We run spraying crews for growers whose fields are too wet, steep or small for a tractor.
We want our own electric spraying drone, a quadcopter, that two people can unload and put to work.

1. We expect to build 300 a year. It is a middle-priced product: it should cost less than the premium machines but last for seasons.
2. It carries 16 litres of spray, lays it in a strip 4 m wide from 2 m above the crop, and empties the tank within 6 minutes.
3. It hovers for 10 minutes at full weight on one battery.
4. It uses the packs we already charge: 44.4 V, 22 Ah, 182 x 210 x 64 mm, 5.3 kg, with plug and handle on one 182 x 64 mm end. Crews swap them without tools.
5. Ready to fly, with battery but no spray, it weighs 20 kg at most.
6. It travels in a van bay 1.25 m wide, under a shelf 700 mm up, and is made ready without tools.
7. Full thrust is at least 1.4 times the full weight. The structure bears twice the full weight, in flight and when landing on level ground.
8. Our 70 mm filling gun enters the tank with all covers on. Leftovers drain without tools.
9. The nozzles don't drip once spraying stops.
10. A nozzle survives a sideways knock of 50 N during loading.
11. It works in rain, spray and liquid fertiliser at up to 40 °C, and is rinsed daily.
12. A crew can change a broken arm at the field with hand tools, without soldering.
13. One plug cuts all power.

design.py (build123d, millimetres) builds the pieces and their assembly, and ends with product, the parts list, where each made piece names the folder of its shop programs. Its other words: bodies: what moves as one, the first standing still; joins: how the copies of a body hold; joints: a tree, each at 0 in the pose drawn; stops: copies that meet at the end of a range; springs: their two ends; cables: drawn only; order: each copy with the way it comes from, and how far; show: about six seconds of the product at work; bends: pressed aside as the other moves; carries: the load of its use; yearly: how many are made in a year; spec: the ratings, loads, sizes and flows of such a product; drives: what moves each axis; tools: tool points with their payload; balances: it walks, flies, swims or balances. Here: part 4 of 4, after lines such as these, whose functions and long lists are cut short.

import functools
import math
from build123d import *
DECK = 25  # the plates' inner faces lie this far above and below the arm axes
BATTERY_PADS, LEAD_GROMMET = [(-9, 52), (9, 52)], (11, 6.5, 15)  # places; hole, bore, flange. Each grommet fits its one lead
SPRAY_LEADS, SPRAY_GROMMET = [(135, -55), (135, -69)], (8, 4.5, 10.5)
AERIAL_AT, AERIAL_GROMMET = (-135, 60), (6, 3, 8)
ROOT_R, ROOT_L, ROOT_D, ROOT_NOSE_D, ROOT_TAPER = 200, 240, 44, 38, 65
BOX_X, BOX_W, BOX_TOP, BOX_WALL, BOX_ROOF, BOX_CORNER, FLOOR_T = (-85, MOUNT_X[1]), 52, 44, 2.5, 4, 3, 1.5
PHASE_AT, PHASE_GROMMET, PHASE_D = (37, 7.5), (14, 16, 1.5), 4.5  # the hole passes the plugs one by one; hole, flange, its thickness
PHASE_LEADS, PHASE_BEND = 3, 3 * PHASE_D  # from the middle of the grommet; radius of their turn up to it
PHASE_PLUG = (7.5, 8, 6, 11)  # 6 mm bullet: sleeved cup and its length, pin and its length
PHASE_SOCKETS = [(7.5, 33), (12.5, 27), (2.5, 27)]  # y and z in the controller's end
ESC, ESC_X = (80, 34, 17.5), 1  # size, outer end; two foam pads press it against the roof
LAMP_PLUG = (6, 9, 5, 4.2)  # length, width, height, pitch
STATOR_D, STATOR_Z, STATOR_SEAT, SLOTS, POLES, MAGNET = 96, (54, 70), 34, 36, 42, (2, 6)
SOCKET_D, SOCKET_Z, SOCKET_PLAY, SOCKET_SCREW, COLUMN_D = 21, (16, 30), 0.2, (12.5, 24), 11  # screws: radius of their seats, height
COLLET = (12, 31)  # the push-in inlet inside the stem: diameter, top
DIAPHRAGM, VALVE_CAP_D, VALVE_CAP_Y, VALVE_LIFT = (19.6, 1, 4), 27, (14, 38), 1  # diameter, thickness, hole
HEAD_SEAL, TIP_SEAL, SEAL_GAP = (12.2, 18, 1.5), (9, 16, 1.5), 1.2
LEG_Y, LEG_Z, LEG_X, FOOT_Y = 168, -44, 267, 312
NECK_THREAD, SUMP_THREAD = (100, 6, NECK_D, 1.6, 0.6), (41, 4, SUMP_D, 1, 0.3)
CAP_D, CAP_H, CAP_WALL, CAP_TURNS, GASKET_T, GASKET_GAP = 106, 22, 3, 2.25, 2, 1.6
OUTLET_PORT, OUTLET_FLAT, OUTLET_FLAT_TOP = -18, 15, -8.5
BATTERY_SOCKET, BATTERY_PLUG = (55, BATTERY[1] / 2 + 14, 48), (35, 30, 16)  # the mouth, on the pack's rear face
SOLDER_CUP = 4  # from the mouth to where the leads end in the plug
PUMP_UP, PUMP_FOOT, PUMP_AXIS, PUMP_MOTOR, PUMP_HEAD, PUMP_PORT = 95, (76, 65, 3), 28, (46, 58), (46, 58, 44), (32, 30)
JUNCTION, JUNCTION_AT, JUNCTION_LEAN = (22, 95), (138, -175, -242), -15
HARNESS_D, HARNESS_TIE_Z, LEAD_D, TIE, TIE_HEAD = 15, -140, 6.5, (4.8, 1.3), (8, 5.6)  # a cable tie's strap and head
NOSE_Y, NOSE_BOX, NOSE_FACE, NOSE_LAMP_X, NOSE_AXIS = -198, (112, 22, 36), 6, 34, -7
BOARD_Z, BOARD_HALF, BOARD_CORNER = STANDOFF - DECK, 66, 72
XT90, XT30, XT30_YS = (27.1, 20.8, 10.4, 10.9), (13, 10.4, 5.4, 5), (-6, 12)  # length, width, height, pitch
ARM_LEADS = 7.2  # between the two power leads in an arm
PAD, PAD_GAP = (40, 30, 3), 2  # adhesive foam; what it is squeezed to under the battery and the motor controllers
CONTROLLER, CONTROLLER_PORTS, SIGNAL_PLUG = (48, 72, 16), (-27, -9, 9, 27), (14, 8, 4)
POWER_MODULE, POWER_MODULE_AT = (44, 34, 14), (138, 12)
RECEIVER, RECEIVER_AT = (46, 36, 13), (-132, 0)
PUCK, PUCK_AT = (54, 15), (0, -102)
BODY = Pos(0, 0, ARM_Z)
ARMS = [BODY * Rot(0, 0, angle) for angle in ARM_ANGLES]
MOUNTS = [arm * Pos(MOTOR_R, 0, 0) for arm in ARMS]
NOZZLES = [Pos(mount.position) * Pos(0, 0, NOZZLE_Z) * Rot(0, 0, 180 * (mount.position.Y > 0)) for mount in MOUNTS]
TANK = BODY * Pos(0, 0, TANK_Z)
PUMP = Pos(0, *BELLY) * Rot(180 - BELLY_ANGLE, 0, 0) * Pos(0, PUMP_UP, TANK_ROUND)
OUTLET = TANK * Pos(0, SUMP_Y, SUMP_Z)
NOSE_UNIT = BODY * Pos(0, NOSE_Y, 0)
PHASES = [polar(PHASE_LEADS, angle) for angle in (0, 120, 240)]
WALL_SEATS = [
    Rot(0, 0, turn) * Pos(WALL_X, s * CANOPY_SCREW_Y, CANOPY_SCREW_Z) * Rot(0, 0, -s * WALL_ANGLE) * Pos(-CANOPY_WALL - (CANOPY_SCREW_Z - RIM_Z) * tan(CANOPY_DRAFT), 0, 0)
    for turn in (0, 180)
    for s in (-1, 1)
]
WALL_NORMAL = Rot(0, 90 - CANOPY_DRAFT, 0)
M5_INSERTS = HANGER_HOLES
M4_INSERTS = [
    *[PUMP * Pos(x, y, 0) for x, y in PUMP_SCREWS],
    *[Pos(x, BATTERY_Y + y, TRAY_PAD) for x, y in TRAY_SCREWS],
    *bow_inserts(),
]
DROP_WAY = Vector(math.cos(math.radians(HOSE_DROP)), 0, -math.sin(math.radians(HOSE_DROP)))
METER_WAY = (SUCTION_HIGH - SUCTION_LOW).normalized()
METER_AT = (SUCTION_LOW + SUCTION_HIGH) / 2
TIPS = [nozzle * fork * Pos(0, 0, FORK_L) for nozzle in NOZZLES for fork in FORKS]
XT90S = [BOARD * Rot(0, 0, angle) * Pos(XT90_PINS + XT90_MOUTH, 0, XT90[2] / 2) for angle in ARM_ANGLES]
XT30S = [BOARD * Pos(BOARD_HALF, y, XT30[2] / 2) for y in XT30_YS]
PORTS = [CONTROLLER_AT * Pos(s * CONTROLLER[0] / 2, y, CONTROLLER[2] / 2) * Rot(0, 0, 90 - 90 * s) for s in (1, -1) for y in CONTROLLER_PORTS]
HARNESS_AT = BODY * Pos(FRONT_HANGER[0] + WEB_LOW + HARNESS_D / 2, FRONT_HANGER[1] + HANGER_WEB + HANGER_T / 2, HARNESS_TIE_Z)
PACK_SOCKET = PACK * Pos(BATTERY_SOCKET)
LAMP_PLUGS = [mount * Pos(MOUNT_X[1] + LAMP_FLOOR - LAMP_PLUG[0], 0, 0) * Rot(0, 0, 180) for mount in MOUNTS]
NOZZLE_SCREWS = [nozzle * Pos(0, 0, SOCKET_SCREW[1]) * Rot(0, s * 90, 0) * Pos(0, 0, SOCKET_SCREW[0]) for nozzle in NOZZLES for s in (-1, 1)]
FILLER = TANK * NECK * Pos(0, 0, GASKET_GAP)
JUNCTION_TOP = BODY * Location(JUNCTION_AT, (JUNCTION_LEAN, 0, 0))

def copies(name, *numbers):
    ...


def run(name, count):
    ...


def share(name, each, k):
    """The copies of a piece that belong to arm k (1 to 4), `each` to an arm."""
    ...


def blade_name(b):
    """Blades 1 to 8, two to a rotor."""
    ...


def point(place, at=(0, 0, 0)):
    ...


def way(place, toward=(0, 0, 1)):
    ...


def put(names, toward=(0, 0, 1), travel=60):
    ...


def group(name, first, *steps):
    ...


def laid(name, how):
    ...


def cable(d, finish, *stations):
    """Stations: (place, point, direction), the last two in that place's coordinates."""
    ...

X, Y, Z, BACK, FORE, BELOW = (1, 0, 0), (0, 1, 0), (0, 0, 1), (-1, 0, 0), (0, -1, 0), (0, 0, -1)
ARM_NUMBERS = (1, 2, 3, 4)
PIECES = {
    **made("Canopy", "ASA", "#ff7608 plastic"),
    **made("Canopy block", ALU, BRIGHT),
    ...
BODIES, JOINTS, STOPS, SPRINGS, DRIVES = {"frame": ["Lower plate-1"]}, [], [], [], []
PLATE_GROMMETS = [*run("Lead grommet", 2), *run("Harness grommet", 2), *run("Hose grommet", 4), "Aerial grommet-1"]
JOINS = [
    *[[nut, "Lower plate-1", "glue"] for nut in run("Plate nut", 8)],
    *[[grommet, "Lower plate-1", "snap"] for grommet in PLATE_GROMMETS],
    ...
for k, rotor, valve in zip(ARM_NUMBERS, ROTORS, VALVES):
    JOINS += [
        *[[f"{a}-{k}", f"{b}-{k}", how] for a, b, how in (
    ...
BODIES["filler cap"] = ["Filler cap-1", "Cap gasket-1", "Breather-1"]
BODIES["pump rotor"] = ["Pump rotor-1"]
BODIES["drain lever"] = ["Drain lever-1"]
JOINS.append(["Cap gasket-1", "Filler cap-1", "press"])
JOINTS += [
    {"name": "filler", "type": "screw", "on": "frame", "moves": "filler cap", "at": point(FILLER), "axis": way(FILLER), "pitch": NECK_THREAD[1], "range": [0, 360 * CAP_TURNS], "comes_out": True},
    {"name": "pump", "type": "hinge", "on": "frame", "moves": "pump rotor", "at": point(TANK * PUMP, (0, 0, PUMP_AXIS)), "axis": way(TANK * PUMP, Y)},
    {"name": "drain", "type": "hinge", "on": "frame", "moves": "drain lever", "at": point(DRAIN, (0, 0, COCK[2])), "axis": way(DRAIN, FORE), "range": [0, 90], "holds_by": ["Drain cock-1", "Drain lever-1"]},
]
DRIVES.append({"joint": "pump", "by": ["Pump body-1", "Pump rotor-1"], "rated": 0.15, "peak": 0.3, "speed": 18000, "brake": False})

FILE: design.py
def arm_steps(k):
    """One arm, with its drive, lamp and nozzle, built aside."""
    out, inward, one = way(ARMS[k - 1], X), way(ARMS[k - 1], BACK), lambda name: f"{name}-{k}"
    lower, upper = ([f"Bearing outer ring-{n}", f"Bearing inner ring-{n}"] for n in (2 * k - 1, 2 * k))
    nozzle = [*map(one, ("Nozzle body", "Diaphragm", "Plunger", "Valve spring", "Valve cap", "Head seal", "Twin head", "Head nut")),
              *share("Tip seal", 2, k), *share("Spray tip", 2, k), *share("Tip cap", 2, k)]
    return [
        # Each bearing is pushed on by its inner ring, with the shaft's head on the anvil; its outer ring slips into the base
        group(f"bell {k}", one("Motor bell"), put(one("Motor shaft")), put(one("Magnet ring"), BELOW), put(one("Wave washer"), BELOW), put(upper, BELOW)),
        group(f"stator {k}", one("Motor base"), put([one("Stator"), one("Stator carrier"), one("Windings")])),
        group(f"motor {k}", f"@bell {k}", put(f"@stator {k}", BELOW), put(lower, BELOW), put(one("Circlip"), BELOW, 20)),
        # The motor's leads hang through the roof, and are plugged in as the floor comes up
        group(f"floor {k}", one("Housing floor"), put(copies("Foam pad", 2 * k + 4, 2 * k + 5)), put(one("Motor controller")), put(share("Phase plug", 3, k), out, 12)),
        group(f"drive {k}", one("Drive housing"), put(f"@motor {k}"), put(share("Motor screw", 4, k), BELOW), put(one("Phase grommet"), BELOW), put(one("Heat sink")),
              put(f"@floor {k}", BELOW), put(share("Floor screw", 2, k), BELOW)),
        group(f"lamp board {k}", one("Lamp board"), put(one("Lamp socket"), inward)),
        group(f"lamp {k}", one("Lamp body"), put(f"@lamp board {k}", out), put(one("Lamp lens"), out), put(one("Lamp plug"), inward)),
        group(f"stem {k}", one("Stem socket"), put(one("Stem tube"), BELOW), put(one("Stem pin"), way(ARMS[k - 1], Y), 25)),
        group(f"arm {k}", one("Arm socket"), put(one("Arm seal"), out, 180), put(one("Arm tube"), out, 250), put(one("Arm grommet"), BELOW), put(one("Mount saddle")), put(one("Cable sleeve")),
              put(f"@drive {k}"), put(f"@lamp {k}", out), put(one("Mount cap"), BELOW), put(one("Key screw"), BELOW), put(share("Mount screw", 4, k), BELOW),
              put(one("Lamp tab"), BELOW), put(one("Tab screw"), BELOW), put(f"@stem {k}", BELOW), put(share("Stem screw", 2, k), BELOW, 120),
              put(nozzle, BELOW), *[put(f"Nozzle screw-{n}", way(NOZZLE_SCREWS[n - 1]), 15) for n in (2 * k - 1, 2 * k)],
              laid(one("Drop hose"), "threaded"),  # through the stem's slot into the push-in inlet
              put(one("Hose union"), way(ARMS[k - 1], -DROP_WAY), 25)),
        put(f"@arm {k}"),
        laid(one("Arm hose"), "threaded"),
        put(one("Arm power plug"), out, 15),  # soldered to its leads on the bench, once they are through the arm
    ]


def propeller_steps(k):
    """One propeller, built aside from a matched pair of blades, and balanced."""
    pair, washers, springs = (2 * k - 1, 2 * k), share("Blade washer", 4, k), share("Blade spring", 4, k)
    return [
        group(f"propeller {k}", f"Propeller hub-{k}", put(washers[::2]), *[put([blade_name(b), f"Pivot bush-{b}"]) for b in pair], put(washers[1::2]), put(springs[::2]), put(springs[1::2]),
              put(f"Hub plate-{k}"), put(share("Blade screw", 2, k)), put(share("Pivot washer", 2, k), BELOW), put(share("Pivot nut", 2, k), BELOW)),
        put(f"@propeller {k}"),
        put(share("Hub screw", 4, k)),
    ]


PUMP_OUT = way(TANK * PUMP)
ORDER = [
    {"put": ["Lower plate-1"]},
    put(run("Plate nut", 8)),
    put(PLATE_GROMMETS),
    laid("Rim seal-1", "wound"),
    put(run("Lower clamp", 8)),
    put(run("Clamp foot screw", 16), BELOW),
    put(run("Canopy block", 4)),
    put(run("Block screw", 4), BELOW),
    put(run("Standoff", 4)),
    put(run("Standoff screw", 4), BELOW),
    group("manifold", "Manifold-1", *[put(f"Push-in fitting-{k}", way(ARMS[k - 1], X), 20) for k in ARM_NUMBERS], put("Manifold elbow-1", BELOW)),
    put("@manifold", BELOW),
    put(run("Manifold screw", 2)),
    group("nose", "Nose housing-1", put(run("Nose lamp", 2), FORE), put(run("Lamp nut", 2), Y), put("Camera-1", Y), put(run("Camera screw", 2), Y), put("Nose seal-1")),
    put("@nose"),
    put(run("Nose screw", 2), BELOW),
    group("board", "Power board-1", put(run("Arm power socket", 4)), put(run("Small power socket", 2))),
    put("@board"),
    put(run("Board screw", 4)),
    *[laid(tie, "tied") for tie in run("Lead tie", 2)],
    put(run("Small power plug", 2), X, 12),
    put(run("Foam pad", 4)),
    put(["Flight controller-1", "Power module-1", "Receiver-1"]),
    put(run("Signal plug", 4), X, 12),
    put(copies("Signal plug", 5, 6, 7, 8), BACK, 12),
    group("gear", "Leg frame-1", put(run("Leg coupler", 2), BACK), put("Leg frame-2", BACK), put(copies("Coupler screw", 1, 2), FORE), put(copies("Coupler screw", 3, 4), Y),
          put(copies("Coupler nut", 1, 2), Y), put(copies("Coupler nut", 3, 4), FORE)),
    put(run("Leg saddle", 4), BELOW),
    put(run("Saddle screw", 8)),
    put("@gear", BELOW),
    put(run("Leg clamp", 4), BELOW),
    put(run("Leg screw", 8), BELOW),
    *[step for k in ARM_NUMBERS for step in arm_steps(k)],
    put(run("Upper clamp", 8)),
    put("Upper plate-1"),  # it stays on when an arm is changed: with its four clamp screws slack and its clocking screw out, the arm draws out
    put(run("Clocking screw", 4)),
    put(run("Clamp screw", 16)),
    put(run("Deck screw", 16)),  # 3.5 kN each: the four of an arm grip 2.1 kN, against 1.5 kN at full thrust
    put("Foam pad-5"),
    put("Satellite puck-1"),
    put([f"{end} {side} hanger-1" for end in ("Front", "Rear") for side in ("left", "right")], BELOW),
    put(run("Hanger washer", 8), BELOW),
    put(run("Hanger screw", 8), BELOW),
    group("outlet", "Outlet body-1", put("Outlet cap-1", BELOW), put("Outlet barb-1", X), put("Level switch-1", FORE), put(["Drain cock-1", "Drain lever-1"], Y), put("Strainer-1")),
    group("cap", "Filler cap-1", put("Cap gasket-1", way(FILLER, BELOW)), put("Breather-1", way(FILLER))),
    group("tank", "Tank-1",
          *[put(f"Hanger insert-{n}", way(place), 20) for n, place in enumerate(M5_INSERTS, 1)],
          *[put(f"Small insert-{n}", way(place), 20) for n, place in enumerate(M4_INSERTS, 1)],
          {**put("@outlet", BELOW, 36), "lead": SUMP_THREAD[1], "at": point(OUTLET)},
          put(["Pump body-1", "Pump rotor-1", "Pump cover-1"], PUMP_OUT), put(run("Pump washer", 4), PUMP_OUT, 70), put(run("Pump screw", 4), PUMP_OUT, 70),
          laid("Sump hose-1", "threaded"), put("Flow meter-1", way(Location(), METER_WAY), 25), laid("Inlet hose-1", "threaded"), put("Link hose-1", BACK, 20),
          *[laid(clip, "opened") for clip in run("Hose clip", 4) + ["Link clip-1"]],  # each is slid on its hose beforehand
          put("Line elbow-1", BACK, 30),
          put("Battery tray-1"), put(run("Tray washer", 4)), put(run("Tray screw", 4)), put(copies("Foam pad", 14, 15, 16, 17))),
    put("@tank", BELOW, 260),
    put(copies("Tank screw", 1, 2, 5, 6), BACK, 20),
    put(copies("Tank screw", 3, 4, 7, 8), X, 20),
    laid("Riser hose-1", "threaded"),
    laid("Harness tie-1", "tied"),
    {**put("@cap", way(FILLER), 24), "lead": NECK_THREAD[1], "at": point(FILLER)},
    {"put": ["Battery-1"], "path": [[0, 0, 4.5], [0, 420, 0]]},  # over the ridge, with 24 mm of headroom
    *[laid(strap, "tied") for strap in run("Battery strap", 2)],
    put("Canopy-1", Z, 150),
    *[put(f"Canopy screw-{n}", way(seat * WALL_NORMAL), 20) for n, seat in enumerate(WALL_SEATS, 1)],
    *[step for k in ARM_NUMBERS for step in propeller_steps(k)],
    put("Battery plug-1", Y, 20),  # last, with everyone clear of the blades
]

# Rails
#   44.4 V, 120 A hovering full, 280 A in a burst: battery, anti-spark plug (which isolates the machine), two 8 AWG leads, power board.
#   44.4 V, 30 A hovering and 70 A in a burst to each arm: XT90 (40 A continuous, 90 A peak), two 12 AWG leads, motor controller.
#   Three phases, 43 A hovering and 88 A peak, from each controller: 6 mm bullets (60 A continuous, 130 A peak), three 12 AWG leads, windings.
#   44.4 V, 2 A, fused 5 A: XT30, spray harness, pump with its own driver.
#   44.4 V, 1 A, fused 3 A: XT30, power module, which gives 5 V 3 A to the flight controller and 12 V 3 A to nose lamps and receiver.
#   12 V, 60 mA from each motor controller to its tip lamp's plug; 12 V from the receiver to the camera; 5 V from the flight controller to puck, meter and switch.
# Signals, each on a plug of the flight controller: four throttle leads, spray harness (pump speed, meter pulses, level), power module, receiver, puck.
# The motors have no brake or encoder. The pilot disarms them by radio.
CABLES = []
for arm, mount, socket, port, lamp_plug in zip(ARMS, MOUNTS, XT90S, (PORTS[3], PORTS[7], PORTS[4], PORTS[0]), LAMP_PLUGS):
    for s, colour in ((-1, "red rubber"), (1, "black rubber")):
        y = s * ARM_LEADS / 2
        CABLES.append(cable(4.5, colour, (socket, (XT90[0], s * XT90[3] / 2, 0), X), (arm, (ROOT_R - 45, y, 2), X), (mount, (10, y, 2), X), (mount, (24.5, 0.7 * y - 2.5, 16.5), Z),
                            (mount, (8, 0.7 * y - 7, 29), BACK), (mount, (ESC_X, 0.7 * y - 7, 29), BACK)))
    CABLES.append(cable(3, "white plastic", (port, (SIGNAL_PLUG[0] - 6, 0, 0), X), (arm, (85, 0, 6), X), (arm, (ROOT_R - 45, 0, 8), X), (mount, (9, 0, 8), X), (mount, (19, -2, 18), Z),
                        (mount, (8, -6, 25), BACK), (mount, (ESC_X, -6, 25), BACK)))
    CABLES.append(cable(2, "black rubber", (mount, (ESC_X, -7, 36), X), (mount, (18, -7, 36), X), (mount, (30.5, -3, 24), BELOW), (mount, (30.5, 0, 9), BELOW), (lamp_plug, (LAMP_PLUG[0], 0, 0), BACK)))
    for (x, y), (side, height) in zip(PHASES, PHASE_SOCKETS):
        up = (PHASE_AT[0] + x, PHASE_AT[1] + y)
        CABLES.append(cable(PHASE_D, "black rubber", (mount, (ESC_X + PHASE_PLUG[1], side, height), X), (mount, (up[0] - PHASE_BEND, side, BOX_TOP - BOX_ROOF - PHASE_BEND), X),
                            (mount, (*up, BOX_TOP - BOX_ROOF), Z), (mount, (*up, STATOR_Z[0] - 3.5), Z)))
for (x, y), colour in zip(BATTERY_PADS, ("black rubber", "red rubber")):
    side, end = BATTERY_SOCKET[0] + x, BATTERY_PLUG[1]
    CABLES.append(cable(LEAD_D, colour, (BODY, (x, y, BOARD_Z), BELOW), (BODY, (x, y, -34), BELOW), (BODY, (x + 8, y + 22, -56), (0.5, 1, 0)), (BODY, (side, LEG_Y - 20, -60), Y),
                        (BODY, (side, LEG_Y + 35, -59), Y), (PACK_SOCKET, (x, end + 30, 20), BELOW), (PACK_SOCKET, (x, end + 10, 0), FORE), (PACK_SOCKET, (x, SOLDER_CUP, 0), FORE)))
PLUG_END, MODULE_Z = (SIGNAL_PLUG[0] - 6, 0, 0), PAD[2] + 7 - DECK
(GX, NEAR), (_, FAR) = SPRAY_LEADS
GY = (NEAR + FAR) / 2
CABLES += [
    cable(SPRAY_GROMMET[1], "black rubber", (XT30S[0], (XT30[0], 0, 0), X), (BODY, (112, -30, 2), (0.6, -0.8, 0)), (BODY, (GX, NEAR, 3 - DECK), BELOW), (BODY, (GX, NEAR, -31), BELOW), (BODY, (GX, GY + 3, -52), BELOW)),
    cable(SPRAY_GROMMET[1], "black rubber", (PORTS[1], PLUG_END, X), (BODY, (70, -16, 6), (1, -0.4, 0.2)), (BODY, (116, -58, 4), (1, -0.6, -0.4)), (BODY, (GX, FAR, 3 - DECK), BELOW),
          (BODY, (GX, FAR, -31), BELOW), (BODY, (GX, GY - 3, -52), BELOW)),
    cable(HARNESS_D, "black fabric", (BODY, (GX, GY, -52), BELOW), (HARNESS_AT, (0, 0, TIE[0] + 2), BELOW), (HARNESS_AT, (0, 0, -2), BELOW), (JUNCTION_TOP, (0, 0, 0), BELOW)),
    cable(JUNCTION[0], "black rubber", (JUNCTION_TOP, (0, 0, 0), BELOW), (JUNCTION_TOP, (0, 0, -JUNCTION[1]), BELOW)),
    cable(6, "black rubber", (JUNCTION_TOP, (-JUNCTION[0] / 2, 0, -8), (-1, -1, 0)), (TANK, (70, -236, -108), (-1, -0.35, -0.4)), (TANK * PUMP, (0, PUMP_HEAD[1] + 30, 12), (-0.3, -1, 0)), (TANK * PUMP, (-4, PUMP_HEAD[1], 12), FORE)),
    cable(3, "light grey plastic", (JUNCTION_TOP, (0, JUNCTION[0] / 2, -80), Y), (Pos(METER_AT), (30, -10, 15), (-0.6, 0.6, -0.5)), (Pos(METER_AT), (11, 0, 0), BACK)),
    cable(3, "light grey plastic", (JUNCTION_TOP, (0, JUNCTION[0] / 2, -65), Y), (OUTLET, (125, -75, 15), (-0.3, 1, -1)), (OUTLET, (95, -65, OUTLET_PORT - 4), BACK), (OUTLET, (20, -58, OUTLET_PORT), BACK),
          (OUTLET, (0, -OUTLET_FLAT - 20, OUTLET_PORT), Y), (OUTLET, (0, -OUTLET_FLAT - 14, OUTLET_PORT), Y)),
    cable(4, "red rubber", (XT30S[1], (XT30[0], 0, 0), X), (BODY, (POWER_MODULE_AT[0] - POWER_MODULE[0] / 2, XT30_YS[1], MODULE_Z), X)),
    cable(3, "black rubber", (PORTS[2], PLUG_END, X), (BODY, (75, 18, 0), X), (BODY, (POWER_MODULE_AT[0] - POWER_MODULE[0] / 2, 22, MODULE_Z), X)),
    cable(3, "black rubber", (PORTS[6], PLUG_END, X), (BODY, (-70, 9, -1), BACK), (BODY, (RECEIVER_AT[0] + RECEIVER[0] / 2, 9, MODULE_Z), BACK)),
    cable(3, "black rubber", (PORTS[5], PLUG_END, X), (BODY, (-48, -14, 16), (0, -0.4, 1)), (BODY, (-25, -42, 37), (1, -1, 0)), (BODY, (PUCK_AT[0], PUCK_AT[1] + PUCK[0] / 2, 35), FORE)),
    cable(3, "black rubber", (BODY, (RECEIVER_AT[0], -RECEIVER[1] / 2, MODULE_Z), FORE), (BODY, (-105, -105, 17), (1, -1, 0)), (BODY, (-20, -135, 8), (1, -0.4, -0.2)), (NOSE_UNIT, (0, NOSE_FACE + 12, NOSE_AXIS), FORE)),
    *[cable(3.5, "black rubber", (BODY, (POWER_MODULE_AT[0] + 14 + 3 * s, POWER_MODULE_AT[1] - POWER_MODULE[1] / 2, MODULE_Z), FORE), (BODY, (152 + 3 * s, -65, 12), (-0.2, -1, 0.2)),
            (BODY, (108 + 2 * s, -108 - 2 * s, 17), (-1, -0.6, 0)), (BODY, (s * NOSE_LAMP_X + 22, -140 - 4 * s, 8), (-1, -0.3, -0.2)), (NOSE_UNIT, (s * NOSE_LAMP_X, NOSE_FACE + 8, NOSE_AXIS), FORE)) for s in (-1, 1)],
    cable(3.5, "black rubber", (BODY, (POWER_MODULE_AT[0], POWER_MODULE_AT[1] + POWER_MODULE[1] / 2, MODULE_Z), Y), (BODY, (100, 100, 17), (-1, 0.6, 0)), (BODY, (-100, 100, 17), (-1, -0.6, 0)),
          (BODY, (RECEIVER_AT[0] + 14, RECEIVER[1] / 2, MODULE_Z), FORE)),
    cable(3, "grey plastic", (BODY, (AERIAL_AT[0], RECEIVER[1] / 2, MODULE_Z), Y), (BODY, (AERIAL_AT[0], 42, -6), Y), (BODY, (*AERIAL_AT, 3 - DECK), BELOW), (BODY, (*AERIAL_AT, -32), BELOW),
          (BODY, (-150, 125, -105), (0, 1, -1)), (BODY, (-122, 160, -160), BELOW), (BODY, (-120, 158, -298), BELOW)),
    cable(6, "black rubber", (BODY, (-120, 158, -298), BELOW), (BODY, (-120, 158, -316), BELOW)),
]

SPIN = {f"rotor {k}": 1 if k % 2 else -1 for k in ARM_NUMBERS}
product = {
    "name": "Crop-spraying quadcopter, 16 litres",
    "yearly": 300,
    "pieces": PIECES,
    "bodies": BODIES,
    "joins": JOINS,
    "joints": JOINTS,
    "stops": STOPS,
    "springs": SPRINGS,
    "bends": [[f"Diaphragm-{k}", f"Plunger-{k}"] for k in ARM_NUMBERS],
    "drives": DRIVES,
    "tools": [{"on": "Tank-1", "at": point(TANK, (0, 0, -90)), "payload_kg": 16}],
    "balances": True,
    "cables": CABLES,
    "order": ORDER,
    "carries": [{"on": ["Tank-1"], "newtons": 160}],
    "show": [
        {"move": {"filler": 360 * CAP_TURNS}, "seconds": 0.7},
        {"move": {"filler": 0}, "seconds": 0.7},
        {"move": {f"fold {b}": 80 if b % 2 else -80 for b in range(1, 9)}, "seconds": 0.7},
        {"move": {f"fold {b}": 0 for b in range(1, 9)}, "seconds": 0.7},
        {"light": True, "move": {name: 360 * s for name, s in SPIN.items()}, "seconds": 1, "steady": True},
        {"move": {**{name: 2160 * s for name, s in SPIN.items()}, "pump": 2160, **{f"valve {k}": VALVE_LIFT for k in ARM_NUMBERS}}, "seconds": 2.6, "steady": True},
    ],
    "spec": {
        "grams": 22000,
        "size": [None, None, 606],
        "volts": 44.4,
        "watts": 5330,
        "run_hours": 0.18,
        "flows": [
            {"of": "water", "bar": 3.5, "in": point(OUTLET, (0, 0, OUTLET_PORT)), "out": point(NOZZLES[0], (0, 0, COLLET[1] - 1)), "bore": 3},
            {"of": "water", "bar": 3.5, "in": point(NOZZLES[0], (0, 0, SOCKET_Z[0] - 2)), "out": point(TIPS[0], (0, 0, SEAL_GAP + 2)), "open": {"valve 1": VALVE_LIFT}, "shut": {"valve 1": 0}, "bore": 1},
        ],
        "loads": [{"on": f"Drive housing-{k}", "newtons": 190, "way": [0, 0, 1], "at": point(MOUNTS[k - 1], (0, 0, BOX_TOP))} for k in ARM_NUMBERS] + [{"in": "Manifold-1", "bar": 3.5}],
    },
}
